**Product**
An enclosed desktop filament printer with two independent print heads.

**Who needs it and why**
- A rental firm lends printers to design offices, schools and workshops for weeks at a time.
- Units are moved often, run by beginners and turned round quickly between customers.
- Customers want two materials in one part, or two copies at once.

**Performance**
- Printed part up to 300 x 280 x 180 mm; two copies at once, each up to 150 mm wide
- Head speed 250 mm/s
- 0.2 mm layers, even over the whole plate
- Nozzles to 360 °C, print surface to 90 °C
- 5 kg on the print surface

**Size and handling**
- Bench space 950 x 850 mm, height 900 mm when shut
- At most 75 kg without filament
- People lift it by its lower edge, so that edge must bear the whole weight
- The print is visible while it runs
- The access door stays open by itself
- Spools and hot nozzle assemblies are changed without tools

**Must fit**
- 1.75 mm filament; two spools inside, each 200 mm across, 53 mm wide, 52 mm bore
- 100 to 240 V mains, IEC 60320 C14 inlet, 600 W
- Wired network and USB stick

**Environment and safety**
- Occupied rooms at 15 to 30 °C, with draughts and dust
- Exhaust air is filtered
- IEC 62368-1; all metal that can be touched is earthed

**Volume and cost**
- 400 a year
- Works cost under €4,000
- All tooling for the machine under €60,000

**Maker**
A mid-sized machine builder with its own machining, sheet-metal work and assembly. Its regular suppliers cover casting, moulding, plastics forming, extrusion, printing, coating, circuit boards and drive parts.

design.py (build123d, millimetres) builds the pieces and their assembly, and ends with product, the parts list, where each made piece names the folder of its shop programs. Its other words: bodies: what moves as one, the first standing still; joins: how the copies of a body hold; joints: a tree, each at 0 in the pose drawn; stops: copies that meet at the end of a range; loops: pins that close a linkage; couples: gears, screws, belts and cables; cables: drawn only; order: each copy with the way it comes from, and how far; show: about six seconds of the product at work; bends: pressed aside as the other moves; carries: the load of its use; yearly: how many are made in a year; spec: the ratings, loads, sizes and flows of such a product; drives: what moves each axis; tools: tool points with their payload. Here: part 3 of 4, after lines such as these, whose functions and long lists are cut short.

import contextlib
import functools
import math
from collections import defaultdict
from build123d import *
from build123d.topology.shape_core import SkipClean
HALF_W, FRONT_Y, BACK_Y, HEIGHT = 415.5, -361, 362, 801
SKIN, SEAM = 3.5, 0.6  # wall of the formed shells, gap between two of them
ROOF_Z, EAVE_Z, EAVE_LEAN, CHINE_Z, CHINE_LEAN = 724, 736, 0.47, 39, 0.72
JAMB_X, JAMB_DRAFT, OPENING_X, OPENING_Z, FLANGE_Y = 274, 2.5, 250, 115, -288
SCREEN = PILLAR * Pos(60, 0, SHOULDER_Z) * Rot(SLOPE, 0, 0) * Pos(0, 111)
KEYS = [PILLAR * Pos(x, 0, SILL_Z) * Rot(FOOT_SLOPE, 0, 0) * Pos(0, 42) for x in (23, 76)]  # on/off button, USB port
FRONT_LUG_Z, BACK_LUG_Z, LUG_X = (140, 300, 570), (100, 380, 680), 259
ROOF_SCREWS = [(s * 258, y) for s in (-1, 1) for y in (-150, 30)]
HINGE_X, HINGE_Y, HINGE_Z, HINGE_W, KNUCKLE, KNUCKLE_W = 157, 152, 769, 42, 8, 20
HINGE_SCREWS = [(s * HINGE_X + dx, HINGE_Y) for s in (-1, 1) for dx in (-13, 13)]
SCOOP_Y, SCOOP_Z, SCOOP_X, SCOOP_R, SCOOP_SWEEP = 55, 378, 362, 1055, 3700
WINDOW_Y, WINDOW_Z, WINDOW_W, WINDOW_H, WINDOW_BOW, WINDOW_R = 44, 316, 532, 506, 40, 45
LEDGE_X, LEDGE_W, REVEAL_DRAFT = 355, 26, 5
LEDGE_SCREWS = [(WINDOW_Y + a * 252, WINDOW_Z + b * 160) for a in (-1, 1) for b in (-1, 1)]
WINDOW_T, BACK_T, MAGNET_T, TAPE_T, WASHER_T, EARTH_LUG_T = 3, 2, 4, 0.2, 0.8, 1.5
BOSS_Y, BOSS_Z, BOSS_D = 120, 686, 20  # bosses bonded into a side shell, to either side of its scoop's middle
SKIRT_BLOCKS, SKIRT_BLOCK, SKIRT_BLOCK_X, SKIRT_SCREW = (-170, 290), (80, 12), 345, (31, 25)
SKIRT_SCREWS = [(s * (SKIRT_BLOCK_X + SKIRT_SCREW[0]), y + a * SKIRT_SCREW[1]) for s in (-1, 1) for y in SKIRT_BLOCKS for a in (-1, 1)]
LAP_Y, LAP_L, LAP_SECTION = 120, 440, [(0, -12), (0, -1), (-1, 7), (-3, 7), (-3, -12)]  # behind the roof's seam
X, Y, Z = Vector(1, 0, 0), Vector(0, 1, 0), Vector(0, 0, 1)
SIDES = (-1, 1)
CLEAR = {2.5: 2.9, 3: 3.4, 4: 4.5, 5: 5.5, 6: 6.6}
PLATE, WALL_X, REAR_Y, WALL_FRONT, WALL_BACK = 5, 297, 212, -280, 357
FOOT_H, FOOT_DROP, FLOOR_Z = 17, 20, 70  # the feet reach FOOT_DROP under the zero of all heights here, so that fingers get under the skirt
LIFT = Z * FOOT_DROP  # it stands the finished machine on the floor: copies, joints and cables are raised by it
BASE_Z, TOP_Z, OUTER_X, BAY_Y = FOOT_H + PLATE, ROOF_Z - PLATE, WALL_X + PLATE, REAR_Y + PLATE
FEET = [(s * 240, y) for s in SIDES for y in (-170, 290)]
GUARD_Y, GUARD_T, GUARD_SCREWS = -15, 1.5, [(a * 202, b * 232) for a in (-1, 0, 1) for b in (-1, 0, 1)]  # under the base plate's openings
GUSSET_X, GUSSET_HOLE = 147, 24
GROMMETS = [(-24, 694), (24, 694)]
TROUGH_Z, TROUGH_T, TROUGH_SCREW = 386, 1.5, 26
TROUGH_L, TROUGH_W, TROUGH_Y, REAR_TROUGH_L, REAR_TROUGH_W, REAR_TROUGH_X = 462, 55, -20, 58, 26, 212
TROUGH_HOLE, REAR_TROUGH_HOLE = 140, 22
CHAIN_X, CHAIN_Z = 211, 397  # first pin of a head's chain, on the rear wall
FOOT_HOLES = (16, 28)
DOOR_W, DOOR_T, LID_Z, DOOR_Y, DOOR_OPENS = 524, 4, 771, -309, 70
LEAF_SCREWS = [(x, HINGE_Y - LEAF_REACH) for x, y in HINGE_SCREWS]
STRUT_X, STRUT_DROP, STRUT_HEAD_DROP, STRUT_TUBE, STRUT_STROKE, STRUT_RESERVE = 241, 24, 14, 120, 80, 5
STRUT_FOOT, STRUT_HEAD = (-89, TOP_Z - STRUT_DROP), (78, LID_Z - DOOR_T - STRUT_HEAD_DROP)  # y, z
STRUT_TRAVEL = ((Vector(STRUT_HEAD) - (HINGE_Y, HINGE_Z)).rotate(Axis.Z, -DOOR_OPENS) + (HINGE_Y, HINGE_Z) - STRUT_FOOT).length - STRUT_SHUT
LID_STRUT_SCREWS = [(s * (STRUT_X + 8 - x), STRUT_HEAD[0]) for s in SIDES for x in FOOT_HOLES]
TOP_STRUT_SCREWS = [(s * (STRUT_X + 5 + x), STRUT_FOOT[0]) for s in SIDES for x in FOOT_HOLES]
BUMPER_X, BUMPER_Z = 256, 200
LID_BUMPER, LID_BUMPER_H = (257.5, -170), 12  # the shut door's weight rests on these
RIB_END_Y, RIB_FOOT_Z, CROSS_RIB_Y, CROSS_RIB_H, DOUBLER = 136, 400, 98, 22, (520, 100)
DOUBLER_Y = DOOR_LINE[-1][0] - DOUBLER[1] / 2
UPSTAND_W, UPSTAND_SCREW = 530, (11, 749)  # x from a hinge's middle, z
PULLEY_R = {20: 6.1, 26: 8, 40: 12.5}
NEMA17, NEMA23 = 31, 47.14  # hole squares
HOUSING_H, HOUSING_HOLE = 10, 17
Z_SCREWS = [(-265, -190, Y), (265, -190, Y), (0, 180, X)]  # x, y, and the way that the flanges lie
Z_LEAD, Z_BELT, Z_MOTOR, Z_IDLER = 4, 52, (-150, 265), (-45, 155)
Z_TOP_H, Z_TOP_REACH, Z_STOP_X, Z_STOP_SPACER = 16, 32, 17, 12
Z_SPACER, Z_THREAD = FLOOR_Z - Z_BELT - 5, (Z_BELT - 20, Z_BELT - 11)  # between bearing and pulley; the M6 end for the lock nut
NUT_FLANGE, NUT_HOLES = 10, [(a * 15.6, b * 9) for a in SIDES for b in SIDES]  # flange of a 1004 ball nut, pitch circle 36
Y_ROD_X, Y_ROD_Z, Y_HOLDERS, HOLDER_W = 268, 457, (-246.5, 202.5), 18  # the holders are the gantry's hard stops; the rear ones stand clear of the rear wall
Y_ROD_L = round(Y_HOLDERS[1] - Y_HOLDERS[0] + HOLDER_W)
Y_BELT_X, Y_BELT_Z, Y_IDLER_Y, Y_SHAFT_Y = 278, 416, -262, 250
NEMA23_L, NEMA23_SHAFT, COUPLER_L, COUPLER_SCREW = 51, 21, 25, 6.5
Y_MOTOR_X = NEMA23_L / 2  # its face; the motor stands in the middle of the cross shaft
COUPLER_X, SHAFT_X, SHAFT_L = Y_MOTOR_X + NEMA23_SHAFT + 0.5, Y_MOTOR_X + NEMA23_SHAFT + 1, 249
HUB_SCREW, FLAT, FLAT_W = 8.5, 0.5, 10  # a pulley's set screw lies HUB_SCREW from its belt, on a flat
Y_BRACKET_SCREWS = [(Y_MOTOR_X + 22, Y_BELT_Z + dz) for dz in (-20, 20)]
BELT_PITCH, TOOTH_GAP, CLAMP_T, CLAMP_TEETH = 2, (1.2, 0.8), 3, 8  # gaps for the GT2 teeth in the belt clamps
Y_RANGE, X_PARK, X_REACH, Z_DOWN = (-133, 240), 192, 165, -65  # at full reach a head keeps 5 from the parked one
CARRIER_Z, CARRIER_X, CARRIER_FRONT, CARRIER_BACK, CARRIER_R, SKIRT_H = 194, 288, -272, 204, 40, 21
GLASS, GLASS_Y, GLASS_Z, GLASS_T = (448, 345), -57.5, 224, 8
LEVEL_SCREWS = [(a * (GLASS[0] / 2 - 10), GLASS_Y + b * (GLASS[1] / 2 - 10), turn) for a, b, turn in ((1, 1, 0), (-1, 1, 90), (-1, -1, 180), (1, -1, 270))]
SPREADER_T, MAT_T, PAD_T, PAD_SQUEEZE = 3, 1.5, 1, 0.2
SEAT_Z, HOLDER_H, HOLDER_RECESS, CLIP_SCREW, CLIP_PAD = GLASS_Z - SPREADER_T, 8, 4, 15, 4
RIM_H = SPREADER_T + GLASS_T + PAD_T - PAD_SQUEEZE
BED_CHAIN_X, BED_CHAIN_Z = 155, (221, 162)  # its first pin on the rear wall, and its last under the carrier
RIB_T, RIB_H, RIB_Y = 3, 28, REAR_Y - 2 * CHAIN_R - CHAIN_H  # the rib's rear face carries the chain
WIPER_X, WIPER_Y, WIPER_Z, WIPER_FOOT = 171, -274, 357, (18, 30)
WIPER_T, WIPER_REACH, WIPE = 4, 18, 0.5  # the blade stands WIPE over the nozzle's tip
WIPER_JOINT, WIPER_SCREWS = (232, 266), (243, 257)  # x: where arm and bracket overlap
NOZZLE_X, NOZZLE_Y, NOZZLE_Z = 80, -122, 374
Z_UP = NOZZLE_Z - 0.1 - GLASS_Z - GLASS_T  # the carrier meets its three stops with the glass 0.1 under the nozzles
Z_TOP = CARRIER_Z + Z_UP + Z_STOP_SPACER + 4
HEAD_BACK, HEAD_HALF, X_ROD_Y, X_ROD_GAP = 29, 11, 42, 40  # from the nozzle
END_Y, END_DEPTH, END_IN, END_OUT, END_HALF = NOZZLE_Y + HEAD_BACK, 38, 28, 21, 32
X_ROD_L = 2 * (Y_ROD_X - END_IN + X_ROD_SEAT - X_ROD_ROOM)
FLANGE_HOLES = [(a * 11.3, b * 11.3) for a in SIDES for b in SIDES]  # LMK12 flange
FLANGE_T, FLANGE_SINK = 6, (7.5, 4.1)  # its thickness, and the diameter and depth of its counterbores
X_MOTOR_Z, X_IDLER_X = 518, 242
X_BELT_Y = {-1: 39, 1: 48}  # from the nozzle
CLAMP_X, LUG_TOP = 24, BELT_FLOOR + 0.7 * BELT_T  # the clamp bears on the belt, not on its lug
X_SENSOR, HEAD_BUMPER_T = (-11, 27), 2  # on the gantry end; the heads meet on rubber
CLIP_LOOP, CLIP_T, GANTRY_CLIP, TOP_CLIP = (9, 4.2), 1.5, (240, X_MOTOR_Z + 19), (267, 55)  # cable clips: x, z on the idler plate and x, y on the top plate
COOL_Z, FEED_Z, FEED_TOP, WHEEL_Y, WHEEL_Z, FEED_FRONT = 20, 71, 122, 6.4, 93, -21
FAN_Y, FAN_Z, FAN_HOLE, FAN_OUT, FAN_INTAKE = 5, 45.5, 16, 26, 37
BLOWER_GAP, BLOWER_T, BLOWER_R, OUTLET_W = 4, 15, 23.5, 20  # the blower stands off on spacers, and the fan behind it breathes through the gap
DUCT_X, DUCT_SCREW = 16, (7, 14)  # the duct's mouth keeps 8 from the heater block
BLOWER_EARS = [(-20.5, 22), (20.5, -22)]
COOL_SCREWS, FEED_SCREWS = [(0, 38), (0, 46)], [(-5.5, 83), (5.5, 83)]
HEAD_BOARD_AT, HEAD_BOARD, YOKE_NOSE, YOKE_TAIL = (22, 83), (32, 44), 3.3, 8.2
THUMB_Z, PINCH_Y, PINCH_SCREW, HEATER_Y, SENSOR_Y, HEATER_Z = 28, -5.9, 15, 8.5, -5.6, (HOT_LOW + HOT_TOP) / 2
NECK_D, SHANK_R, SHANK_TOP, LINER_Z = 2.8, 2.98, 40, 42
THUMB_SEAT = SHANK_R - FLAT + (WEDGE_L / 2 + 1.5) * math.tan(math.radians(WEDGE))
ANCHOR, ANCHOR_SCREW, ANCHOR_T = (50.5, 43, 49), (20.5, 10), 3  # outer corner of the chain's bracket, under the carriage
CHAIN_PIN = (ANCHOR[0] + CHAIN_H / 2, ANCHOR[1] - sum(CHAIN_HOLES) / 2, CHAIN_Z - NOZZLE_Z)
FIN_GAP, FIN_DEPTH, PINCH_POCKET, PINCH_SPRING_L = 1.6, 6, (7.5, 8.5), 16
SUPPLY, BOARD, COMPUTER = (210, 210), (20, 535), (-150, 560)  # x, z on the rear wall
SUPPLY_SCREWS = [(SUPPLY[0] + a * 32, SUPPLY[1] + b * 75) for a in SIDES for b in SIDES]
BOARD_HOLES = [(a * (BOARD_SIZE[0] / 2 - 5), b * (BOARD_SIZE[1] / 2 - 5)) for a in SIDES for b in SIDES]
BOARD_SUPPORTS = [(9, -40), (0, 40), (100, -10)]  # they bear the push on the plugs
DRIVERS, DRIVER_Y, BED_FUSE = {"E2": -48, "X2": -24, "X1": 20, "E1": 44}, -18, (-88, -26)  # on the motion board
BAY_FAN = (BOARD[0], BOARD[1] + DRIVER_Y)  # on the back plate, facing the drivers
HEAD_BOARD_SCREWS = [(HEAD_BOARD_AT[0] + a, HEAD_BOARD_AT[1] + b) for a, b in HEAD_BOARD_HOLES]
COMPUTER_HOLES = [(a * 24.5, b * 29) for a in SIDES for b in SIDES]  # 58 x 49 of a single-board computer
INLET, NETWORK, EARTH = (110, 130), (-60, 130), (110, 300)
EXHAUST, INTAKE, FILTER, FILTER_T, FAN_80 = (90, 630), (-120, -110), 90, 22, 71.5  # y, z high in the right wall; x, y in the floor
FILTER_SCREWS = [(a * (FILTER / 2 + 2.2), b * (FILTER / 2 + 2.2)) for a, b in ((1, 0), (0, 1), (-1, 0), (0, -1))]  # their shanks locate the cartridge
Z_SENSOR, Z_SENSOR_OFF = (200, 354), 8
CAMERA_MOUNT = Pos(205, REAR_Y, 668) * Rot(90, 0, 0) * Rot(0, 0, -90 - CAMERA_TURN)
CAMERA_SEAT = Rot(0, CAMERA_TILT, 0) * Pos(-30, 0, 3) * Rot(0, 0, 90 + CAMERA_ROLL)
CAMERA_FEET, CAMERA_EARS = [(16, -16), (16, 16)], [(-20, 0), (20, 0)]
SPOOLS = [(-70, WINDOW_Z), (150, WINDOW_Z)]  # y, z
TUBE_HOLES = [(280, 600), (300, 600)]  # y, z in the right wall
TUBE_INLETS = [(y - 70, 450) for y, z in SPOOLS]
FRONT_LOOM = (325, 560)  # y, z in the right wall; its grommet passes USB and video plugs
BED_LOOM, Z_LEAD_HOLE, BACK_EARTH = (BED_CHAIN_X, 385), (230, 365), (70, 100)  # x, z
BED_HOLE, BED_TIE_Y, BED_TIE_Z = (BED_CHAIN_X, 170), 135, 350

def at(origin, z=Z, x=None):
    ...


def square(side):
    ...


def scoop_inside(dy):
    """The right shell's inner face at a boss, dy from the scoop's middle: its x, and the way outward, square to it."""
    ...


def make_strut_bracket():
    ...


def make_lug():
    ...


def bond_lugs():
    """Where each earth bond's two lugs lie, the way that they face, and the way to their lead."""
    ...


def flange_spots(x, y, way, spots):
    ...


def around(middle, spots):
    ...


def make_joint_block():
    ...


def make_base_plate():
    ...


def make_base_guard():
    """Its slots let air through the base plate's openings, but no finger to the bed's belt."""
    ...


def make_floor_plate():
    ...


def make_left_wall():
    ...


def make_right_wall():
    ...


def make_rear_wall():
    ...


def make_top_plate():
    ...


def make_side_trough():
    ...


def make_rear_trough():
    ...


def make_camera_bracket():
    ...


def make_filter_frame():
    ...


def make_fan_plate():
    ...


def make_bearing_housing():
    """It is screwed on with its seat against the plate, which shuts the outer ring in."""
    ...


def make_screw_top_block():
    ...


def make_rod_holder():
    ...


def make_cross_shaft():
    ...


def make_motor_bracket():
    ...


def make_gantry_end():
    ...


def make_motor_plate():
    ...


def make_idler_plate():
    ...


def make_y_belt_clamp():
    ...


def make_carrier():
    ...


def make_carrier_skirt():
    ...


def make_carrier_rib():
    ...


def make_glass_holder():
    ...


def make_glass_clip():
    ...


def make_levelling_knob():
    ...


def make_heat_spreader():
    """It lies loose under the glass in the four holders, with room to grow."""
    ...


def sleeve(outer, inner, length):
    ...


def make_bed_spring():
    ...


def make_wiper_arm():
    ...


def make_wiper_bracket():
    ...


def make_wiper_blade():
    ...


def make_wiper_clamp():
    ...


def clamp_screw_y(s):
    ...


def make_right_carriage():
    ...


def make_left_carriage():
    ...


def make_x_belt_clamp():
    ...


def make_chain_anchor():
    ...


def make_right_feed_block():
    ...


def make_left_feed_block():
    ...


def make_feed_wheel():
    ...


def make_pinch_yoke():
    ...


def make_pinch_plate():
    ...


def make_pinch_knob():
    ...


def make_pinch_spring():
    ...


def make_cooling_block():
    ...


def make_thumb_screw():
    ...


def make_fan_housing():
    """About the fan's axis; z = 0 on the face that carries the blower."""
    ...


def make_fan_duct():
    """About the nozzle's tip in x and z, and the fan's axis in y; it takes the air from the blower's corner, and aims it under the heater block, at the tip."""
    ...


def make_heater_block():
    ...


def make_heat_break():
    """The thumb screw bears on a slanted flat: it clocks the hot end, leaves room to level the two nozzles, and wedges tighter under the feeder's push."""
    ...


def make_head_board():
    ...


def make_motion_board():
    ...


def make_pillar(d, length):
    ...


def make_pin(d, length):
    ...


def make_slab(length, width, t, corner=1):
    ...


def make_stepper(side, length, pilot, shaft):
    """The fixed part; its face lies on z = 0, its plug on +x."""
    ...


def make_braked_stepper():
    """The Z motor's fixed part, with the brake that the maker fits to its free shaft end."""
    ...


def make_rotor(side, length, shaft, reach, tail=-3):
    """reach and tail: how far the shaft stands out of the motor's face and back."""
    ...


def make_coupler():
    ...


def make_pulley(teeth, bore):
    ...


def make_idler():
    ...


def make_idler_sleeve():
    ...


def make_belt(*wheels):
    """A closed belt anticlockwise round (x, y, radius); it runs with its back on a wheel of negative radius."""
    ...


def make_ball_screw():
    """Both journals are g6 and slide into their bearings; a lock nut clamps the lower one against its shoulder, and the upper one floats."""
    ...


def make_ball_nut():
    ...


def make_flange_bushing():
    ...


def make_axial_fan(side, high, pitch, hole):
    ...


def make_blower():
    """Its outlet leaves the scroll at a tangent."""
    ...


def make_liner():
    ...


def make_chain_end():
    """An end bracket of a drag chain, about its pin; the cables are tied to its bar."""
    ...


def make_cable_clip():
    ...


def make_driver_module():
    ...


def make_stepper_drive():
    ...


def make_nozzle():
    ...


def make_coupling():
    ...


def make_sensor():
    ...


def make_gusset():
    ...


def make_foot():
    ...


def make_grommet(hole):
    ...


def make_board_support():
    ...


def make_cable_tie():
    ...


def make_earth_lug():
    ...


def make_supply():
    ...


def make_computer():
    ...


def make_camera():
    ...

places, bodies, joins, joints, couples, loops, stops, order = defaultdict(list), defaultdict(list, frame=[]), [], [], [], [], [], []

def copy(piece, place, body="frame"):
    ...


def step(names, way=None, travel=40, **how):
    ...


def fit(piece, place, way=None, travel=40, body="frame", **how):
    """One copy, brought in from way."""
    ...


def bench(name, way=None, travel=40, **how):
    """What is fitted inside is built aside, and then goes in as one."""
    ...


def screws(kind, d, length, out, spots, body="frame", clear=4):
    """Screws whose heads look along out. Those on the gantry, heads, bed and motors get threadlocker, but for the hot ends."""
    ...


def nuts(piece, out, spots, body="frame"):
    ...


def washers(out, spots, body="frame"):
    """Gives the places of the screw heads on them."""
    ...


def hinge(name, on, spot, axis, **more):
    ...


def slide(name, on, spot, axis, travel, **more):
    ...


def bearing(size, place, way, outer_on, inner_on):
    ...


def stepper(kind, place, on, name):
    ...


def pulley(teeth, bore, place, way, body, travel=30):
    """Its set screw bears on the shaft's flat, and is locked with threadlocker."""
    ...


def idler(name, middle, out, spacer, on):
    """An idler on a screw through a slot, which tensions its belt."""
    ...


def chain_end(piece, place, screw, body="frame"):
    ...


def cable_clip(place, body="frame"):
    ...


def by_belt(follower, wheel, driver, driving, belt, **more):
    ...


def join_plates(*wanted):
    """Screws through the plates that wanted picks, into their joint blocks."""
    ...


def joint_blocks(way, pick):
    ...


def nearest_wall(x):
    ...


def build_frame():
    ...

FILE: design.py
def build_bed():
    housed = []
    for k, (x, y, way) in enumerate(Z_SCREWS, 1):
        with bench(f"z housing {k}", Z):
            housing = fit("Bearing housing", at((x, y, FLOOR_Z + HOUSING_H), -Z, way))
            joins.append([bearing(626, Pos(x, y, FLOOR_Z), -Z, "frame", f"z screw {k}")[0], housing, "press"])
        # The housings are tightened last with the bed at the bottom, and the top blocks with it at the top: the nuts line them up
        screws("Cap", 4, 16, Z, [(a, b, FLOOR_Z + HOUSING_H) for a, b in flange_spots(x, y, way, [(-HOUSING_HOLE, 0), (HOUSING_HOLE, 0)])])
        hinge(f"z screw {k}", "frame", (x, y, FLOOR_Z), Z)
    slide("bed", "frame", (0, GLASS_Y, CARRIER_Z), Z, (Z_DOWN, Z_UP))
    chain_end("Bed chain fixed end", at((BED_CHAIN_X, REAR_Y, BED_CHAIN_Z[0]), -Y, Z), 6)
    under = CARRIER_Z - PLATE
    with bench("bed", Z, 700):
        carrier = fit("Carrier", Pos(0, 0, under), body="bed")
        joins.append([fit("Carrier skirt", Pos(0, 0, under - SKIRT_H), -Z, body="bed"), carrier, "weld"])  # stitched with TIG from inside
        joins.append([fit("Carrier rib", at((0, RIB_Y, under), -Y, X), -Z, body="bed"), carrier, "weld"])
        chain_end("Bed chain moving end", at((BED_CHAIN_X, RIB_Y, BED_CHAIN_Z[1]), Y, Z), 6, "bed")
        joins.append([fit("Cable tie", at((BED_CHAIN_X, BED_TIE_Y, CARRIER_Z), Z, Y), Z, 20, "bed"), carrier, "glue"])
        joins.append([fit("Grommet 14", at((*BED_HOLE, CARRIER_Z), -Z), Z, 12, "bed"), carrier, "snap"])
        for k, (x, y, way) in enumerate(Z_SCREWS, 1):
            unit = [copy("Ball screw", at((x, y, 0), Z, -nearest_wall(x)), f"z screw {k}"), copy("Ball nut", at((x, y, under), Z, way), "bed")]
            step(unit, -Z, 220)
            screws("Cap", 4, 14, -Z, [(a, b, under - NUT_FLANGE) for a, b in flange_spots(x, y, way, NUT_HOLES)], "bed")
            couples.append({"follows": f"z screw {k}", "drive": "bed", "ratio": -360 / Z_LEAD, "between": unit, "unit": True})
        for x, y, turn in LEVEL_SCREWS:  # each knob draws its holder down against 74 N of spring; drawn at one setting
            fit("Bed spring", Pos(x, y, CARRIER_Z), Z, body="bed")
            with bench(f"holder {turn}", Z, 50):
                fit("Glass holder", Pos(x, y, SEAT_Z) * Rot(0, 0, turn), body="bed")
                screws("Hex", 5, 40, Z, [(x, y, SEAT_Z - HOLDER_RECESS)], "bed")
            fit("Levelling knob", Pos(x, y, under - 14), -Z, body="bed")
        with bench("heater", Z, 40):
            spreader = fit("Heat spreader", Pos(0, GLASS_Y, SEAT_Z), body="bed")
            joins.append([fit("Heater mat", Pos(0, GLASS_Y, SEAT_Z - MAT_T), -Z, body="bed"), spreader, "glue"])  # silicone adhesive
        fit("Glass", Pos(0, GLASS_Y, GLASS_Z), Z, body="bed")  # it lies dry on the spreader, and each grows by itself
        for x, y, turn in LEVEL_SCREWS:
            rim = Pos(x, y, SEAT_Z + RIM_H) * Rot(0, 0, turn)
            with bench(f"clip {turn}", Z):
                clip = fit("Glass clip", rim * Pos(CLIP_SCREW, CLIP_SCREW), body="bed")
                joins.append([fit("Clip pad", rim * Pos(CLIP_PAD, CLIP_PAD, -PAD_T), -Z, 10, "bed"), clip, "glue"])
            screws("Button", 3, 8, Z, [(rim * Pos(CLIP_SCREW, CLIP_SCREW, 2)).position], "bed")
    for k, (x, y, way) in enumerate(Z_SCREWS, 1):
        wall = nearest_wall(x)
        with bench(f"z top {k}", Z, 30):
            block = fit("Screw top block", at((x, y, Z_TOP), Z, wall))
            joins.append([bearing(626, Pos(x, y, Z_TOP + Z_TOP_H - 6), Z, "frame", f"z screw {k}")[0], block, "press"])
            stop = Vector(x, y, Z_TOP - Z_STOP_SPACER) + wall * Z_STOP_X
            fit("Spacer 4x12", Pos(stop), -Z, 10)
            stops.append({"joint": "bed", "at": Z_UP, "between": ["Carrier-1", *screws("Cap", 4, 20, -Z, [stop])]})
        screws("Cap", 4, 12, wall, [Vector(x, y, Z_TOP + Z_TOP_H / 2) + wall * (Z_TOP_REACH + PLATE) + way * a for a in (-9, 9)])
        fit("Spacer 6x13", Pos(x, y, FLOOR_Z - Z_SPACER), -Z, 40, f"z screw {k}")
        housed.append(pulley(40, 6, at((x, y, Z_BELT), -Z, -wall), -Z, f"z screw {k}"))
        nuts("Lock nut M6", -Z, [(x, y, Z_BELT - 12)], f"z screw {k}")
    face = at((*Z_MOTOR, FLOOR_Z), -Z, X)
    with bench("z motor", Z, 40):
        stepper("Z", face, "frame", "z motor")
        driving = pulley(20, 6.35, at((*Z_MOTOR, Z_BELT), Z, X), -Z, "z motor")
    screws("Cap", 4, 10, Z, [(x, y, FLOOR_Z + 5) for x, y in around(Z_MOTOR, square(NEMA23))])
    wheel = idler("z idler", Vector(*Z_IDLER, Z_BELT), -Z, 8, "frame")
    belt = fit("Z belt", Pos(0, 0, Z_BELT), in_place="wound")
    by_belt("z motor", driving, "z screw 3", housed[2], belt)
    by_belt("z idler", wheel, "z screw 3", housed[2], belt, crossed=True)


def build_base():
    joint_blocks(-Z, lambda middle, second: middle[2] < BASE_Z + 10)
    join_plates(lambda spot, out: out in (X, -X) and spot.Z < BASE_Z + 10)
    fit("Base plate", Pos(0, 0, FOOT_H), -Z)
    join_plates(lambda spot, out: out == -Z and spot.Z < BASE_Z)
    fit("Base guard", Pos(0, GUARD_Y, FOOT_H - GUARD_T), -Z)
    screws("Button", 4, 6, -Z, [(x, y, FOOT_H - GUARD_T) for x, y in around((0, GUARD_Y), GUARD_SCREWS)])
    step([copy("Foot", Pos(x, y)) for x, y in FEET], -Z, 20)


def build_head(s):
    name, out, hand = f"head {1 + (s > 0)}", X * s, "Right" if s > 0 else "Left"
    p = lambda x, y, z: Vector(s * (NOZZLE_X + x), NOZZLE_Y + y, NOZZLE_Z + z)
    tip, feed, pinch = Pos(p(0, 0, 0)), f"feed {1 + (s > 0)}", f"pinch {1 + (s > 0)}"
    block = fit(f"{hand} carriage", tip, body=name)
    for dz in (-X_ROD_GAP / 2, X_ROD_GAP / 2):
        joins.append([fit("X bushing", at(p(-9.5, X_ROD_Y, Y_ROD_Z - NOZZLE_Z + dz), out), out, 62, name), block, "glue"])
    joins.append([fit("Head bumper", at(p(-HEAD_HALF, X_ROD_Y, Y_ROD_Z - NOZZLE_Z), -out), -out, 10, name), block, "glue"])
    fit("Chain anchor", at(p(*ANCHOR), -Z, -out), -Z, 20, name)
    screws("Cap", 3, 8, -Z, [p(ANCHOR[0] - ANCHOR_SCREW[0], ANCHOR[1] + a * ANCHOR_SCREW[1], ANCHOR[2] - ANCHOR_T) for a in SIDES], name)
    chain_end("Head chain moving end", at(p(ANCHOR[0], *CHAIN_PIN[1:]), out, Y), 6, name)
    with bench(f"{name} cold end", -Y, 20):
        fit("Cooling block", tip, body=name)
        fit("Liner", Pos(p(0, 0, LINER_Z)), Z, 35, name)
        fan = at(p(FAN_OUT, FAN_Y, FAN_Z), out, Y * s)
        fit("Fan 40", fan * Pos(0, 0, HEAD_HALF - FAN_OUT), out, body=name)
        fit("Fan housing", fan, out, body=name)
        screws("Cap", 3, 16, out, [(fan * Pos(a, b, -3.3)).position for a, b in square(2 * FAN_HOLE)], name)
        step([copy("Spacer 3x4", fan * Pos(ear), name) for ear in BLOWER_EARS], out, 10)
        fit("Blower", fan * Pos(0, 0, BLOWER_GAP), out, body=name)
        screws("Cap", 3, 25, out, [(fan * Pos(a, b, BLOWER_GAP + BLOWER_T)).position for a, b in BLOWER_EARS], name)
        fit("Fan duct", at(p(0, FAN_Y, 0), Z, out), -Z, body=name)
        screws("Button", 3, 6, -Z, [p(FAN_OUT - DUCT_SCREW[0], FAN_Y + a * DUCT_SCREW[1], COOL_Z - 2) for a in SIDES], name)
    screws("Cap", 3, 20, Y, [p(x, HEAD_BACK + 14, z) for x, z in COOL_SCREWS], name)
    with bench(f"{name} feeder", -Y, 60):
        stepper("Feed", at(p(HEAD_HALF, WHEEL_Y, WHEEL_Z), -out, -Y), name, feed)
        wheel = fit("Feed wheel", at(p(0, WHEEL_Y, WHEEL_Z), out, -Y), -out, 25, feed)
        screws("Set", 3, 3, -Y, [p(5.5, WHEEL_Y - 5, WHEEL_Z)], feed)
        fit(f"{hand} feed block", tip, -out, 30, name)
        screws("Cap", 3, 20, -out, [p(-5, WHEEL_Y + a, WHEEL_Z + b) for a, b in square(NEMA17)], name)
        with bench(f"{name} yoke", -Y, 30):
            yoke = fit("Pinch yoke", Pos(p(0, PINCH_Y, WHEEL_Z)), body=name)
            roller, inner = bearing(623, at(p(-2, PINCH_Y, WHEEL_Z), out), Y, pinch, name)
            pin = fit("Pinch pin", at(p(-5, PINCH_Y, WHEEL_Z), out), out, 14, name)
            joins.extend([[pin, yoke, "press"], [inner, pin, "press"]])
            hinge(pinch, name, p(0, PINCH_Y, WHEEL_Z), X)
        fit("Pinch plate", at(p(0, FEED_FRONT, WHEEL_Z), -Y, X), -Y, body=name)
        screws("Cap", 3, 10, -Y, [p(0, FEED_FRONT - 5, WHEEL_Z + a * PINCH_SCREW) for a in SIDES], name)
        fit("Pinch spring", at(p(0, PINCH_Y - YOKE_TAIL, WHEEL_Z), -Y), -Y, 30, name)
        fit("Pinch knob", at(p(0, PINCH_Y - YOKE_TAIL - PINCH_SPRING_L + PINCH_POCKET[1], WHEEL_Z), -Y), -Y, 15, name)
        fit("Coupling", Pos(p(0, 0, FEED_TOP)), Z, 10, name)
    screws("Cap", 3, 20, Y, [p(x, HEAD_BACK + 14, z) for x, z in FEED_SCREWS], name)
    with bench(f"{name} hot end", -Z, 30):
        fit("Heater block", tip, body=name)
        fit("Nozzle", tip, -Z, 12, name)
        fit("Heat break", tip, Z, 10, name)
        fit("Heater cartridge", at(p(-10, HEATER_Y, HEATER_Z), out), out, 25, name)
        fit("Nozzle sensor", at(p(-7.5, SENSOR_Y, HEATER_Z), out), out, 25, name)
        screws("Set", 3, 3, -Z, [p(0, HEATER_Y, HEATER_Z - 6)], name)
        screws("Set", 2.5, 4, -Z, [p(4.5 * s, SENSOR_Y, HEATER_Z - 5.5)], name)
    fit("Thumb screw", at(p(0, 0.02 - THUMB_SEAT, THUMB_Z), -Y), -Y, 22, name)
    step([copy("Spacer 3x4", at(p(x, HEAD_BACK + 28, z), Y), name) for x, z in HEAD_BOARD_SCREWS], Y, 10)
    fit("Head board", at(p(HEAD_BOARD_AT[0], HEAD_BACK + 32, HEAD_BOARD_AT[1]), Y, -X), Y, body=name)
    screws("Cap", 3, 10, Y, [p(x, HEAD_BACK + 33.6, z) for x, z in HEAD_BOARD_SCREWS], name)
    slide(name, "gantry", p(0, X_ROD_Y, Y_ROD_Z - NOZZLE_Z), X, sorted((s * (X_PARK - NOZZLE_X), -s * (X_REACH + NOZZLE_X))),
          after={f"head {1 + (s < 0)}": -s * (X_PARK - NOZZLE_X)})


def build_gantry():
    rod_y, rod_end, pulleys = NOZZLE_Y + X_ROD_Y, X_ROD_L / 2, {}
    step([copy("X rod", at((-rod_end, rod_y, Y_ROD_Z + a * X_ROD_GAP / 2), X), "gantry") for a in SIDES])
    for s in SIDES:
        with bench(f"head {1 + (s > 0)}", X * s, 240):
            build_head(s)
    for s in SIDES:
        x, front, back = s * Y_ROD_X, END_Y - PLATE, END_Y + END_DEPTH
        with bench(f"gantry end {1 + (s > 0)}", X * s, 30):
            fit("Gantry end", Pos(x, END_Y, Y_ROD_Z) * Rot(0, 90 - 90 * s, 0), body="gantry")
            fit("Motor plate", at((x, END_Y if s > 0 else front, Y_ROD_Z), -Y * s, X * s), -Y, body="gantry")
            fit("Y bushing", at((x, front, Y_ROD_Z), -Y, X), -Y, 60, "gantry")
            screws("Cap", 4, 16, -Y, [(x + a, front - FLANGE_T + FLANGE_SINK[1], Y_ROD_Z + b) for a, b in FLANGE_HOLES], "gantry")
            motor = f"x motor {1 + (s > 0)}"
            with bench(motor, -Y, 40):
                stepper("X", at((x, front, X_MOTOR_Z), Y, -Z), "gantry", motor)
                pulleys[s] = pulley(26, 5, at((x, NOZZLE_Y + X_BELT_Y[s], X_MOTOR_Z), -Y, -Z), Y, motor)
            screws("Cap", 3, 8, Y, [(x + a, END_Y, X_MOTOR_Z + b) for a, b in square(NEMA17)], "gantry")
            sensor = Vector(x + s * X_SENSOR[0], END_Y + X_SENSOR[1], Y_ROD_Z + END_HALF)  # 1.5 from the parked carriage
            fit("Home sensor", at(sensor, Z, -X * s), Z, 8, "gantry")
            screws("Cap", 3, 12, Z, [sensor + Z * 7], "gantry")
        for a in SIDES:  # tightened last, when the rod holders are dowelled
            screws("Set", 4, 6, Z * a, [(x - s * 20, rod_y, Y_ROD_Z + a * (X_ROD_GAP / 2 + 11))], "gantry")
        with bench(f"idler plate {1 + (s > 0)}", Y, 50):
            fit("Idler plate", at((x, back + PLATE * (s > 0), Y_ROD_Z), -Y * s, X * s), body="gantry")
            middle = Vector(s * X_IDLER_X, NOZZLE_Y + X_BELT_Y[-s], X_MOTOR_Z)
            pulleys[s, "idler"] = idler(f"x idler {1 + (s < 0)}", middle, -Y, round(back - middle.Y - 5), "gantry")
            cable_clip(at((s * GANTRY_CLIP[0], back + PLATE, GANTRY_CLIP[1]), Y, X * s), "gantry")
        screws("Cap", 4, 12, Y, [(x - s * 20, back + PLATE, Y_ROD_Z + dz) for dz in (-8, 8)], "gantry")
    for s in SIDES:
        n = 1 + (s > 0)
        # X and Y belts are open lengths whose ends meet under the clamp; drawn closed
        belt = fit("X belt", at((s * (Y_ROD_X - X_IDLER_X) / 2, NOZZLE_Y + X_BELT_Y[s], X_MOTOR_Z), -Y, X), body="gantry", in_place="wound")
        clamp = at((s * (NOZZLE_X + CLAMP_X), NOZZLE_Y + clamp_screw_y(s), X_MOTOR_Z - PULLEY_R[26] + CLAMP_T), -Z, -X * s)
        name = fit("X belt clamp", clamp, Z, 8, f"head {n}")
        screws("Cap", 3, 8, Z, [(clamp * Pos(dx, 0)).position for dx in (-5, 5)], f"head {n}")
        by_belt(f"x motor {n}", pulleys[s], f"head {n}", name, belt, ratio=-360 / 52)
        by_belt(f"x idler {n}", pulleys[-s, "idler"], f"x motor {n}", pulleys[s], belt)
    for s in SIDES:
        rod = fit("Y rod", at((s * Y_ROD_X, Y_HOLDERS[0] - HOLDER_W / 2, Y_ROD_Z), Y), -Y, 340)
        for y, way in zip(Y_HOLDERS, (-Y, Y)):
            joins.append([fit("Rod holder", at((s * Y_ROD_X, y, Y_ROD_Z), -Y * s, X * s), way, 25), rod, "glue"])  # retaining compound keeps the rod's ends from turning
            screws("Set", 4, 8, -X * s, [(s * (Y_ROD_X - 14), y, Y_ROD_Z)])
    fit("Home sensor", at((-Y_ROD_X - 11, Y_HOLDERS[1], Y_ROD_Z + 14), Z, -Y), Z, 10)
    screws("Cap", 3, 12, Z, [(-Y_ROD_X - 11, Y_HOLDERS[1], Y_ROD_Z + 21)])
    slide("gantry", "frame", (0, END_Y, Y_ROD_Z), Y, Y_RANGE)


def build_y_drive():
    pulleys, on_axis = {}, lambda x, way=X, up=Y: at((x, Y_SHAFT_Y, Y_BELT_Z), way, up)
    for s, wall in zip(SIDES, ("Left wall-1", "Right wall-1")):
        joins.extend([fit("Dowel", at((s * OUTER_X, y, Y_ROD_Z), -X * s), X * s, 14), wall, "press"] for y in Y_HOLDERS)
        screws("Cap", 5, 16, X * s, [(s * OUTER_X, y, Y_ROD_Z + dz) for y in Y_HOLDERS for dz in (-8, 8)])
    with bench("cross shaft", Y, 140):  # the motor drives both halves directly, so that nothing pulls sideways between the bearings
        stepper("NEMA 23", on_axis(Y_MOTOR_X), "frame", "cross shaft")
        fit("Motor bracket", at((Y_MOTOR_X, BAY_Y, Y_BELT_Z), Y, X), X, 30)
        screws("Cap", 4, 8, -X, [(Y_MOTOR_X - 5, Y_SHAFT_Y + a, Y_BELT_Z + b) for a, b in square(NEMA23)])
        for s in SIDES:
            out = X * s
            fit("Coupler", on_axis(s * COUPLER_X, out), out, 20, "cross shaft")
            shaft = fit("Cross shaft", on_axis(s * SHAFT_X, out), out, 20, "cross shaft")
            for dx, d in ((-COUPLER_SCREW, 6.35), (COUPLER_SCREW, 8)):
                screws("Set", 4, 6, Y, [(s * (COUPLER_X + dx), Y_SHAFT_Y + d / 2 - FLAT + 6, Y_BELT_Z)], "cross shaft")
            pulleys[s] = pulley(26, 8, on_axis(s * Y_BELT_X, -out), out, "cross shaft", travel=40)
            with bench(f"y housing {1 + (s > 0)}", out, 15):
                housing = fit("Bearing housing", on_axis(s * (WALL_X - HOUSING_H), out, Z))
                outer, inner = bearing(698, on_axis(s * (WALL_X - 6), out), out, "frame", "cross shaft")
            joins.extend([[inner, shaft, "press"], [outer, housing, "press"]])  # on the h6 shaft a push fit with retaining compound
    for s in SIDES:
        screws("Cap", 4, 16, -X * s, [(s * (WALL_X - HOUSING_H), Y_SHAFT_Y, Y_BELT_Z + a * HOUSING_HOLE) for a in SIDES])
    screws("Cap", 4, 8, Y, [(x, BAY_Y + 3, z) for x, z in Y_BRACKET_SCREWS])
    for s in SIDES:
        x, name = s * Y_BELT_X, f"y idler {1 + (s > 0)}"
        wheel = idler(name, Vector(x, Y_IDLER_Y, Y_BELT_Z), -X * s, 14, "frame")
        belt = fit("Y belt", at((x, 0, Y_BELT_Z), X, Y), in_place="wound")
        under = Vector(x, END_Y + END_DEPTH / 2, Y_BELT_Z + PULLEY_R[26] - CLAMP_T)
        clamp = fit("Y belt clamp", at(under, Z, Y), -X * s, 40, "gantry")
        screws("Cap", 3, 10, -Z, [under + X * dx for dx in (-7, 7)], "gantry", clear=30)
        by_belt(name, wheel, "cross shaft", pulleys[s], belt)
    by_belt("cross shaft", pulleys[1], "gantry", clamp, belt, ratio=-360 / 52)

def build_chamber():
    sensor = Vector(Z_SENSOR[0], REAR_Y - Z_SENSOR_OFF, Z_SENSOR[1])  # over the carrier's rear edge, 1.6 from it at the top stops
    fit("Spacer 3x8", at(sensor, Y), -Y)
    fit("Home sensor", at(sensor, -Y, -Z), -Y)
    screws("Button", 3, 20, -Y, [sensor - Y * 7], clear=40)
    for s in SIDES:
        out = X * s
        fit("Side trough", at((s * WALL_X, TROUGH_Y, TROUGH_Z), Z, Y * s), path=[[0, 0, -10], [0, -500, 0]])
        screws("Button", 4, 6, -out, [(s * (WALL_X - TROUGH_T), TROUGH_Y + a * TROUGH_HOLE, TROUGH_Z + TROUGH_SCREW) for a in SIDES])
        fit("Rear trough", at((s * REAR_TROUGH_X, REAR_Y, TROUGH_Z), Z, -X), -Y, 60)
        screws("Button", 4, 6, -Y, [(s * REAR_TROUGH_X + a * REAR_TROUGH_HOLE, REAR_Y - TROUGH_T, TROUGH_Z + TROUGH_SCREW) for a in SIDES])
        chain_end("Head chain fixed end", at((s * CHAIN_X, REAR_Y - TROUGH_T, CHAIN_Z), -Y, -out), 8)
        with bench(f"wiper {1 + (s > 0)}", -Y, 60):
            fit("Wiper arm", Pos(s * WIPER_X, WIPER_Y, WIPER_Z) * Rot(0, 90 - 90 * s, 0))
            fit("Wiper bracket", at((s * WALL_X, WIPER_Y - WIPER_T, WIPER_Z), Y, -out), -Y, 50)
            screws("Button", 3, 8, -Y, [(s * x, WIPER_Y - WIPER_T, WIPER_Z) for x in WIPER_SCREWS])
        screws("Cap", 3, 8, out, [(s * OUTER_X, WIPER_Y + dy, WIPER_Z) for dy in WIPER_FOOT])
        blade = at((s * WIPER_X, WIPER_Y + WIPER_REACH, WIPER_Z), -out, Y)
        fit("Wiper blade", blade, -out)
        fit("Wiper clamp", blade * Pos(0, 0, 2), -out)
        screws("Button", 3, 8, -out, [blade.position - out * 4])
        for y, way, heights in ((FLANGE_Y + SKIN, Y, FRONT_LUG_Z), (BACK_Y - BACK_T, -Y, BACK_LUG_Z)):
            step([copy("Lug", at((s * WALL_X, y, z), -out, way)) for z in heights], -way, 50)
            screws("Cap", 4, 8, out, [Vector(s * OUTER_X, y, z) + way * d for z in heights for d in FOOT_HOLES])
    for piece, place in (("Exhaust filter", at((WALL_X, *EXHAUST), -X, Y)), ("Intake filter", Pos(*INTAKE, FLOOR_Z))):
        out = place.z_axis.direction
        fit(piece, place, out)
        fit("Filter frame", place * Pos(0, 0, FILTER_T), out)
        screws("Cap", 4, 30, out, [(place * Pos(a, b, FILTER_T + 3)).position for a, b in FILTER_SCREWS])
    for hole, in_rear, in_right in ((9, GROMMETS, TUBE_HOLES), (14, [BED_LOOM, Z_LEAD_HOLE], []), (28, [], [FRONT_LOOM])):
        joins.extend([fit(f"Grommet {hole}", at((x, REAR_Y, z), Y), -Y, 12), "Rear wall-1", "snap"] for x, z in in_rear)
        joins.extend([fit(f"Grommet {hole}", at((OUTER_X, y, z), -X), X, 12), "Right wall-1", "snap"] for y, z in in_right)
    with bench("camera", -Y, 80):
        fit("Camera bracket", CAMERA_MOUNT)
        camera = CAMERA_MOUNT * CAMERA_SEAT
        fit("Camera", camera, camera.z_axis.direction)
        screws("Cap", 3, 6, camera.z_axis.direction, [(camera * Pos(a, b, 3)).position for a, b in CAMERA_EARS])
    screws("Button", 4, 8, -Y, [(CAMERA_MOUNT * Pos(a, b, 3)).position for a, b in CAMERA_FEET], clear=60)
    joins.append([fit("Cable tie", at((BED_LOOM[0], REAR_Y, BED_TIE_Z), -Y, Z), -Y, 20), "Rear wall-1", "glue"])
    step([copy("Gusset", at((s * GUSSET_X, REAR_Y, TOP_Z), -Z, X)) for s in SIDES], -Y)
    screws("Cap", 5, 16, -Y, [(s * GUSSET_X, REAR_Y - 5, TOP_Z - GUSSET_HOLE) for s in SIDES])
    nuts("Nut M5", Y, [(s * GUSSET_X, BAY_Y, TOP_Z - GUSSET_HOLE) for s in SIDES])
    joint_blocks(Z, lambda middle, second: middle[2] > TOP_Z - 9)
    join_plates(lambda spot, out: out in (X, -X) and spot.Z > TOP_Z - 9)
    with bench("top", Z, 60):
        top = fit("Top plate", Pos(0, 0, TOP_Z))
        for s in SIDES:
            joins.append([fit("Light strip", at((s * (WALL_X - 8), 10, TOP_Z), -Z, Y), -Z), top, "glue"])
            fit("Strut bracket", at((s * (STRUT_X + 5), STRUT_FOOT[0], TOP_Z), -Z, X * s), -Z)
            cable_clip(at((s * TOP_CLIP[0], TOP_CLIP[1], TOP_Z), -Z, -X * s))
        screws("Button", 4, 8, -Z, washers(-Z, [(x, y, TOP_Z - 3) for x, y in TOP_STRUT_SCREWS]))
    join_plates(lambda spot, out: out == Z and spot.Z > TOP_Z)
    screws("Cap", 5, 16, -Z, [(s * GUSSET_X, REAR_Y - GUSSET_HOLE, TOP_Z - 5) for s in SIDES])
    nuts("Nut M5", Z, [(s * GUSSET_X, REAR_Y - GUSSET_HOLE, ROOF_Z) for s in SIDES])


def build_electrics():
    on_wall = lambda spot, off=0: at((spot[0], BAY_Y + off, spot[1]), Y, -X)
    fit("Power supply", on_wall(SUPPLY), path=[[0, 50, 0], [-20, 0, 0], [0, 110, 0]])
    screws("Button", 4, 10, -Y, [(x, REAR_Y, z) for x, z in SUPPLY_SCREWS])
    fit("Earth lug", Pos(*EARTH, FLOOR_Z), Z, 10)
    screws("Cap", 4, 8, Z, [(*EARTH, FLOOR_Z + EARTH_LUG_T)])  # the earth stud
    for spot, face, lead in bond_lugs():  # their toothed washers bite through the paint
        fit("Earth lug", at(spot, face, lead), face, 60)  # in past the back plate's lugs
        screws("Cap", 4, 8, face, [spot + face * EARTH_LUG_T], clear=50)
    step([copy("Pillar M3x8", on_wall(spot)) for spot in around(BOARD, BOARD_HOLES)], Y, 10)
    joins.extend([fit("Board support", on_wall(spot), Y, 10), "Rear wall-1", "glue"] for spot in around(BOARD, BOARD_SUPPORTS))
    with bench("motion board", Y):
        board = fit("Motion board", on_wall(BOARD, 8))
        joins.extend([fit("Driver module", on_wall(BOARD, 9.6) * Pos(x, DRIVER_Y), Y, 20), board, "solder"] for x in DRIVERS.values())
    screws("Cap", 3, 6, Y, [on_wall(spot, 9.6).position for spot in around(BOARD, BOARD_HOLES)])
    corners = around(COMPUTER, COMPUTER_HOLES)
    step([copy("Pillar M2.5x8", on_wall(spot)) for spot in corners], Y, 10)
    fit("Computer", on_wall(COMPUTER, 8), Y)
    step([copy("Pillar M2.5x15", on_wall(spot, 9.5)) for spot in corners], Y, 10)
    fit("Fan plate", on_wall(COMPUTER, 24.5), Y)
    screws("Cap", 2.5, 8, Y, [on_wall(spot, 27.5).position for spot in corners])
    fit("Fan 40", on_wall(COMPUTER, 27.5), Y)
    screws("Cap", 3, 16, Y, [on_wall(spot, 37.5).position for spot in around(COMPUTER, square(2 * FAN_HOLE))])
    fit("Exhaust fan", at((OUTER_X, *EXHAUST), X, Y), X)  # it blows into the side shell, and out through the back plate
    screws("Cap", 4, 30, X, washers(X, [(OUTER_X + 25, y, z) for y, z in around(EXHAUST, square(FAN_80))]))


def build_shell():
    step([copy("Spool holder", at((OUTER_X, y, z), X)) for y, z in SPOOLS], X)
    screws("Cap", 6, 20, -X, [(WALL_X, y, z) for y, z in SPOOLS], clear=40)
    for y, z in TUBE_INLETS:  # the guide tubes start here, over the spools
        with bench(f"inlet {y}", X, 40):
            fit("Strut bracket", at((OUTER_X, y, z), X, Z))
            fit("Coupling", Pos(OUTER_X + STRUT_DROP, y, z + 3), Z, 10)
        screws("Button", 4, 8, X, [(OUTER_X + 3, y, z + dz) for dz in FOOT_HOLES])
    ledge_heads = {}
    for s, piece in zip(SIDES, ("Left shell", "Right shell")):
        step([copy("Standoff", at((s * OUTER_X, y, z), X * s)) for y, z in LEDGE_SCREWS], X * s)
        for y, z in LEDGE_SCREWS:
            screws("Button", 4, 12, -X * s, [(s * WALL_X, y, z)], clear=45)
        with bench(piece.lower(), X * s, 90):
            shell = fit(piece, Location())
            for dy in (-BOSS_Y, BOSS_Y):  # solvent-bonded in a jig
                faces = scoop_inside(dy)[1]
                joins.append([fit("Shell boss", at((s * OUTER_X, SCOOP_Y + dy, BOSS_Z), X * s, (0, -faces.Y, -faces.Z)), -X * s), shell, "glue"])
            joins.extend([fit("Skirt block", at((s * SKIRT_BLOCK_X, y, BASE_Z), Z, X * s), -X * s), shell, "glue"] for y in SKIRT_BLOCKS)
            joins.append([fit("Eave lap", at((s * (HALF_W - SKIN), LAP_Y, ROOF_Z), -Y * s, X * s), -X * s), shell, "glue"])
        screws("Cap", 5, 16, -X * s, [(s * WALL_X, SCOOP_Y - BOSS_Y, BOSS_Z)], clear=70)
        fit("Cap screw M5x16", at((s * WALL_X, SCOOP_Y + BOSS_Y, BOSS_Z), -X * s), path=[[-s * 45, 0, 0], [0, -60, 0], [-s * 41, 0, 0]])
        screws("Cap", 5, 16, -Z, [(x, y, FOOT_H) for x, y in SKIRT_SCREWS if x * s > 0])
        ledge_heads[s] = screws("Button", 4, 10, X * s, [(s * LEDGE_X, y, z) for y, z in LEDGE_SCREWS])
    with bench("front", -Y, 200):
        front = fit("Front shell", Location())
        normal = SCREEN.z_axis.direction
        with bench("screen", normal, 30):
            bezel = fit("Bezel", SCREEN * Pos(0, 0, TAPE_T))
            joins.extend([[fit("Touchscreen", SCREEN * Pos(0, 0, TAPE_T), -normal), bezel, "glue"], [bezel, front, "glue"]])  # acrylic tape
        for piece, place in zip(("On button", "USB port"), KEYS):
            out = place.z_axis.direction
            fit(piece, place, out)
            nuts("Panel nut", -out, [place.position - out * SKIN])
        for s in SIDES:
            joins.append([fit("Bumper", at((s * BUMPER_X, FLANGE_Y, BUMPER_Z), -Y), -Y), front, "glue"])
    screws("Button", 4, 8, -Y, [(s * LUG_X, FLANGE_Y, z) for s in SIDES for z in FRONT_LUG_Z])
    roof = fit("Roof", Location(), Z, 100)
    joins.extend([fit("Lid bumper", Pos(s * LID_BUMPER[0], LID_BUMPER[1], ROOF_Z + SKIN), Z), roof, "glue"] for s in SIDES)
    screws("Button", 4, 8, Z, [(x, y, ROOF_Z + SKIN) for x, y in ROOF_SCREWS])
    with bench("back", Y, 50):
        fit("Back plate", Plane.XZ.offset(-BACK_Y))
        fit("Mains inlet", at((INLET[0], BACK_Y, INLET[1]), Y, -X), Y)
        screws("Button", 3, 10, Y, [(INLET[0] + dx, BACK_Y + 3, INLET[1]) for dx in (-20, 20)])
        nuts("Nut M3", -Y, [(INLET[0] + dx, BACK_Y - BACK_T, INLET[1]) for dx in (-20, 20)])
        screws("Button", 4, 10, Y, [(BACK_EARTH[0], BACK_Y, BACK_EARTH[1])])  # the back plate's earth stud
        fit("Earth lug", at((BACK_EARTH[0], BACK_Y - BACK_T, BACK_EARTH[1]), -Y, X), -Y, 12)
        nuts("Nut M4", -Y, [(BACK_EARTH[0], BACK_Y - BACK_T - EARTH_LUG_T, BACK_EARTH[1])])
        fan = at((BAY_FAN[0], BACK_Y - BACK_T, BAY_FAN[1]), -Y, X)
        fit("Bay fan", fan, -Y)
        screws("Cap", 4, 35, Y, [(fan * Pos(a, b, -BACK_T)).position for a, b in square(FAN_80)])
        nuts("Nut M4", -Y, [(fan * Pos(a, b, 25)).position for a, b in square(FAN_80)])
        fit("Network socket", at((NETWORK[0], BACK_Y, NETWORK[1]), Y, -X), Y)
        nuts("Panel nut", -Y, [(NETWORK[0], BACK_Y - BACK_T, NETWORK[1])])
    screws("Cap", 4, 8, Y, [(s * LUG_X, BACK_Y, z) for s in SIDES for z in BACK_LUG_Z])
    for k, (y, z) in enumerate(SPOOLS, 1):
        joins.append([fit("Spool", at((OUTER_X + 1.7, y, z - 1), X), path=[[0, 0, 1], [120, 0, 0]]), f"Spool holder-{k}", "rests"])
    seat = LEDGE_X + 2.2
    for s, body in zip(SIDES, ("frame", "spool hatch")):
        with bench(f"window {1 + (s > 0)}", X * s, 70):
            window = fit("Window", at((s * (seat + MAGNET_T + WINDOW_T / 2) - WINDOW_T / 2, WINDOW_Y, WINDOW_Z), X, Y), body=body)
            for (y, z), head in zip(LEDGE_SCREWS, ledge_heads[s]):
                magnet = fit("Magnet", at((s * seat, y, z), X * s), -X * s, 10, body)
                joins.extend([[magnet, window, "glue"], *[[magnet, head, "magnet"]] * (s < 0)])
    slide("spool hatch", "frame", (seat, WINDOW_Y, WINDOW_Z), X, (0, 120), loose=True)


def build_door():
    axis = Vector(0, HINGE_Y, HINGE_Z)
    for s in SIDES:
        with bench(f"hinge {1 + (s > 0)}", Z, 80):
            post = fit("Hinge post", Pos(axis + X * s * HINGE_X))
            fit("Hinge leaf", Pos(axis + X * s * HINGE_X), -Y, 30, "door")
            joins.append([fit("Hinge pin", at(axis + X * (s * HINGE_X - 20), X), X, 45), post, "press"])
        screws("Cap", 5, 20, -Z, [(x, y, TOP_Z) for x, y in HINGE_SCREWS if x * s > 0], clear=30)
    fit("Hatch upstand", at((0, HINGE_Y - KNUCKLE, ROOF_Z + SKIN), -Y, X), path=[[0, -55, 0], [0, 0, 80]])
    screws("Button", 3, 10, -Y, [(s * HINGE_X + a * UPSTAND_SCREW[0], HINGE_Y - KNUCKLE - DOOR_T, UPSTAND_SCREW[1]) for s in SIDES for a in SIDES], clear=50)
    for n, s in enumerate(SIDES, 1):
        foot, head = Vector(s * STRUT_X, *STRUT_FOOT), Vector(s * STRUT_X, *STRUT_HEAD)
        up = (head - foot).normalized()
        with bench(f"strut {n}", -X * s, 60):
            step([copy("Gas spring tube", at(head, -up, X.cross(up)), f"strut {n}"), copy("Gas spring rod", at(foot, up, X.cross(up)), f"strut rod {n}")])
            fit("Door bracket", at((s * (STRUT_X + 8), STRUT_HEAD[0], LID_Z - DOOR_T), -Z, -X * s), X * s, body="door")
            fit("Shoulder screw", at(head + X * 5 * s, -X * s), -X * s, 25, "door")
            nuts("Lock nut M5", X * s, [head + X * 8 * s], "door")
        fit("Shoulder screw", at(foot + X * 5 * s, -X * s), -X * s, 25)
        fit("Lock nut M5", at(foot + X * 8 * s, X * s), path=[[12 * s, 0, 0], [0, 0, -30], [-120 * s, 0, 0]])
    with bench("door", path=[[0, 0, 40], [0, -150, 150]]):
        door = fit("Door", Location(), body="door")
        joins.append([fit("Door cross rib", at((0, CROSS_RIB_Y, LID_Z - DOOR_T - CROSS_RIB_H / 2), -Y, X), -Z, 30, "door"), door, "glue"])
        for x in (-DOOR_W / 2, DOOR_W / 2 - DOOR_T):  # solvent-bonded, pushed against the cross rib's ends
            joins.append([fit("Door rib", Plane.YZ.offset(x), X * math.copysign(1, x), 10, "door"), door, "glue"])
        joins.append([fit("Door doubler", Pos(0, DOUBLER_Y, LID_Z), Z, 10, "door"), door, "glue"])
        joins.extend([fit(f"{hand} door seal", Location(), X * s, 10, "door"), door, "glue"] for s, hand in zip(SIDES, ("Left", "Right")))
    for length, spots in ((16, LEAF_SCREWS), (12, LID_STRUT_SCREWS)):
        screws("Button", 4, length, Z, washers(Z, [(x, y, LID_Z + DOOR_T) for x, y in spots], "door"), "door")
    hinge("door", "frame", axis, -X, range=[0, DOOR_OPENS], holds_by=["Gas spring tube-1", "Gas spring rod-1"])
    for n, s in enumerate(SIDES, 1):
        foot, head = Vector(s * STRUT_X, *STRUT_FOOT), Vector(s * STRUT_X, *STRUT_HEAD)
        hinge(f"strut {n}", "door", head, X)
        slide(f"strut rod {n}", f"strut {n}", head, (foot - head).normalized(), (-1, STRUT_TRAVEL + 1))
        loops.append({"between": [f"strut rod {n}", "frame"], "at": list(foot + LIFT), "axis": list(X)})


build_frame()
build_bed()
build_base()
with bench("gantry", -Y, 560):
    build_gantry()
build_y_drive()
build_chamber()
build_electrics()
build_shell()
for s, colour in zip(SIDES, ("Orange", "Green")):
    joins.append([fit(f"{colour} print", Pos(s * NOZZLE_X, NOZZLE_Y, GLASS_Z + GLASS_T), path=[[0, 0, 3.8], [0, -300, 0]], body="bed"), "Glass-1", "rests"])
build_door()


def copies(piece, shape):
    return [place * shape for place in places[piece]]


if __name__ == "__main__":
    assembly = Compound(children=[
        *copies("Floor plate", make_floor_plate()),  # Floor plate
        *copies("Joint block", make_joint_block()),  # Joint block
        *copies("Rear wall", make_rear_wall()),  # Rear wall
        *copies("Left wall", make_left_wall()),  # Left wall
        *copies("Right wall", make_right_wall()),  # Right wall
        *copies("Bearing housing", make_bearing_housing()),  # Bearing housing
        *copies("Bearing 626 outer", sleeve(19, 10.3, 6)),  # Bearing 626 outer
        *copies("Bearing 626 inner", sleeve(10.2, 6, 6)),  # Bearing 626 inner
        *copies("Carrier", make_carrier()),  # Carrier
        *copies("Carrier skirt", make_carrier_skirt()),  # Carrier skirt
        *copies("Carrier rib", make_carrier_rib()),  # Carrier rib
        *copies("Grommet 14", make_grommet(14)),  # Grommet 14
        *copies("Ball screw", make_ball_screw()),  # Ball screw
        *copies("Ball nut", make_ball_nut()),  # Ball nut
        *copies("Bed spring", make_bed_spring()),  # Bed spring
        *copies("Glass holder", make_glass_holder()),  # Glass holder
        *copies("Levelling knob", make_levelling_knob()),  # Levelling knob
        *copies("Glass", make_slab(*GLASS, GLASS_T, 4)),  # Glass
        *copies("Heat spreader", make_heat_spreader()),  # Heat spreader
        *copies("Heater mat", make_slab(330, 320, MAT_T, 5)),  # Heater mat
        *copies("Glass clip", make_glass_clip()),  # Glass clip
        *copies("Clip pad", make_pin(8, PAD_T)),  # Clip pad
        *copies("Bed chain moving end", make_chain_end()),  # Bed chain moving end
        *copies("Bed chain fixed end", make_chain_end()),  # Bed chain fixed end
        *copies("Spacer 4x12", sleeve(8, 4.2, Z_STOP_SPACER)),  # Spacer 4x12
        *copies("Spacer 6x13", sleeve(9, 6.1, Z_SPACER)),  # Spacer 6x13
        *copies("Screw top block", make_screw_top_block()),  # Screw top block
        *copies("Pulley 40T bore 6", make_pulley(40, 6)),  # Pulley 40T bore 6
        *copies("NEMA 23 motor", make_stepper(56.4, NEMA23_L, 38.1, 6.35)),  # NEMA 23 motor
        *copies("NEMA 23 rotor", make_rotor(56.4, NEMA23_L, 6.35, NEMA23_SHAFT, NEMA23_SHAFT)),  # NEMA 23 rotor
        *copies("Z motor", make_braked_stepper()),  # Z motor
        *copies("Z rotor", make_rotor(56.4, NEMA23_L, 6.35, NEMA23_SHAFT, NEMA23_SHAFT)),  # Z rotor
        *copies("Pulley 20T bore 6.35", make_pulley(20, 6.35)),  # Pulley 20T bore 6.35
        *copies("Idler", make_idler()),  # Idler
        *copies("Idler sleeve", make_idler_sleeve()),  # Idler sleeve
        *copies("Spacer 5x8", sleeve(10, 5.2, 8)),  # Spacer 5x8
        *copies("Z belt", make_belt(*[(x, y, PULLEY_R[40]) for x, y, way in Z_SCREWS], (*Z_IDLER, -PULLEY_R[26]), (*Z_MOTOR, PULLEY_R[20]))),  # Z belt
        *copies("Base plate", make_base_plate()),  # Base plate
        *copies("Base guard", make_base_guard()),  # Base guard
        *copies("Foot", make_foot()),  # Foot
        *copies("X rod", make_pin(10, X_ROD_L)),  # X rod
        *copies("Left carriage", make_left_carriage()),  # Left carriage
        *copies("X bushing", sleeve(19, 10.04, 55)),  # X bushing
        *copies("Head bumper", make_pin(10, HEAD_BUMPER_T)),  # Head bumper
        *copies("Chain anchor", make_chain_anchor()),  # Chain anchor
        *copies("Head chain moving end", make_chain_end()),  # Head chain moving end
        *copies("Head chain fixed end", make_chain_end()),  # Head chain fixed end
        *copies("Cooling block", make_cooling_block()),  # Cooling block
        *copies("Liner", make_liner()),  # Liner
        *copies("Fan 40", make_axial_fan(40, 10, 2 * FAN_HOLE, CLEAR[3])),  # Fan 40
        *copies("Fan housing", make_fan_housing()),  # Fan housing
        *copies("Blower", make_blower()),  # Blower
        *copies("Fan duct", make_fan_duct()),  # Fan duct
        *copies("Feed motor", make_stepper(42, 38, 22, 5)),  # Feed motor
        *copies("Feed rotor", make_rotor(42, 38, 5, 20)),  # Feed rotor
        *copies("Feed wheel", make_feed_wheel()),  # Feed wheel
        *copies("Left feed block", make_left_feed_block()),  # Left feed block
        *copies("Pinch yoke", make_pinch_yoke()),  # Pinch yoke
        *copies("Bearing 623 outer", sleeve(10, 5.3, 4)),  # Bearing 623 outer
        *copies("Bearing 623 inner", sleeve(5.2, 3, 4)),  # Bearing 623 inner
        *copies("Pinch pin", make_pin(3, 10)),  # Pinch pin
        *copies("Pinch plate", make_pinch_plate()),  # Pinch plate
        *copies("Pinch spring", make_pinch_spring()),  # Pinch spring
        *copies("Pinch knob", make_pinch_knob()),  # Pinch knob
        *copies("Coupling", make_coupling()),  # Coupling
        *copies("Heater block", make_heater_block()),  # Heater block
        *copies("Nozzle", make_nozzle()),  # Nozzle
        *copies("Heat break", make_heat_break()),  # Heat break
        *copies("Heater cartridge", make_pin(5.96, 20)),  # Heater cartridge
        *copies("Nozzle sensor", make_pin(2.96, 15)),  # Nozzle sensor
        *copies("Thumb screw", make_thumb_screw()),  # Thumb screw
        *copies("Spacer 3x4", sleeve(5, 3.2, 4)),  # Spacer 3x4
        *copies("Head board", make_head_board()),  # Head board
        *copies("Right carriage", make_right_carriage()),  # Right carriage
        *copies("Right feed block", make_right_feed_block()),  # Right feed block
        *copies("Gantry end", make_gantry_end()),  # Gantry end
        *copies("Motor plate", make_motor_plate()),  # Motor plate
        *copies("Y bushing", make_flange_bushing()),  # Y bushing
        *copies("X motor", make_stepper(42, 34, 22, 5)),  # X motor
        *copies("X rotor", make_rotor(42, 34, 5, 24)),  # X rotor
        *copies("Pulley 26T bore 5", make_pulley(26, 5)),  # Pulley 26T bore 5
        *copies("Home sensor", make_sensor()),  # Home sensor
        *copies("Idler plate", make_idler_plate()),  # Idler plate
        *copies("Cable clip", make_cable_clip()),  # Cable clip
        *copies("Spacer 5x14", sleeve(10, 5.2, 14)),  # Spacer 5x14
        *copies("Spacer 5x23", sleeve(10, 5.2, 23)),  # Spacer 5x23
        *copies("X belt", make_belt(*[(s * (Y_ROD_X + X_IDLER_X) / 2, 0, PULLEY_R[26]) for s in SIDES])),  # X belt
        *copies("X belt clamp", make_x_belt_clamp()),  # X belt clamp
        *copies("Y rod", make_pin(12, Y_ROD_L)),  # Y rod
        *copies("Rod holder", make_rod_holder()),  # Rod holder
        *copies("Dowel", make_pin(3, 10)),  # Dowel
        *copies("Coupler", make_coupler()),  # Coupler
        *copies("Cross shaft", make_cross_shaft()),  # Cross shaft
        *copies("Pulley 26T bore 8", make_pulley(26, 8)),  # Pulley 26T bore 8
        *copies("Bearing 698 outer", sleeve(19, 11.6, 6)),  # Bearing 698 outer
        *copies("Bearing 698 inner", sleeve(11.5, 8, 6)),  # Bearing 698 inner
        *copies("Motor bracket", make_motor_bracket()),  # Motor bracket
        *copies("Y belt", make_belt((Y_IDLER_Y, 0, PULLEY_R[26]), (Y_SHAFT_Y, 0, PULLEY_R[26]))),  # Y belt
        *copies("Y belt clamp", make_y_belt_clamp()),  # Y belt clamp
        *copies("Side trough", make_side_trough()),  # Side trough
        *copies("Rear trough", make_rear_trough()),  # Rear trough
        *copies("Cable tie", make_cable_tie()),  # Cable tie
        *copies("Wiper arm", make_wiper_arm()),  # Wiper arm
        *copies("Wiper bracket", make_wiper_bracket()),  # Wiper bracket
        *copies("Wiper blade", make_wiper_blade()),  # Wiper blade
        *copies("Wiper clamp", make_wiper_clamp()),  # Wiper clamp
        *copies("Lug", make_lug()),  # Lug
        *copies("Exhaust filter", make_slab(FILTER, FILTER, FILTER_T, 2)),  # Exhaust filter
        *copies("Filter frame", make_filter_frame()),  # Filter frame
        *copies("Intake filter", make_slab(FILTER, FILTER, FILTER_T, 2)),  # Intake filter
        *copies("Grommet 9", make_grommet(9)),  # Grommet 9
        *copies("Grommet 28", make_grommet(28)),  # Grommet 28
        *copies("Camera bracket", make_camera_bracket()),  # Camera bracket
        *copies("Camera", make_camera()),  # Camera
        *copies("Spacer 3x8", sleeve(7, 3.2, Z_SENSOR_OFF)),  # Spacer 3x8
        *copies("Gusset", make_gusset()),  # Gusset
        *copies("Top plate", make_top_plate()),  # Top plate
        *copies("Light strip", make_slab(360, 10, 2.5)),  # Light strip
        *copies("Strut bracket", make_strut_bracket()),  # Strut bracket
        *copies("Washer M4", sleeve(9, 4.3, WASHER_T)),  # Washer M4
        *copies("Power supply", make_supply()),  # Power supply
        *copies("Earth lug", make_earth_lug()),  # Earth lug
        *copies("Pillar M3x8", make_pillar(3, 8)),  # Pillar M3x8
        *copies("Board support", make_board_support()),  # Board support
        *copies("Motion board", make_motion_board()),  # Motion board
        *copies("Driver module", make_driver_module()),  # Driver module
        *copies("Stepper drive", make_stepper_drive()),  # Stepper drive
        *copies("Pillar M2.5x8", make_pillar(2.5, 8)),  # Pillar M2.5x8
        *copies("Computer", make_computer()),  # Computer
        *copies("Pillar M2.5x15", make_pillar(2.5, 15)),  # Pillar M2.5x15
        *copies("Fan plate", make_fan_plate()),  # Fan plate
        *copies("Exhaust fan", make_axial_fan(80, 25, FAN_80, CLEAR[4])),  # Exhaust fan
        *copies("Bay fan", make_axial_fan(80, 25, FAN_80, CLEAR[4])),  # Bay fan
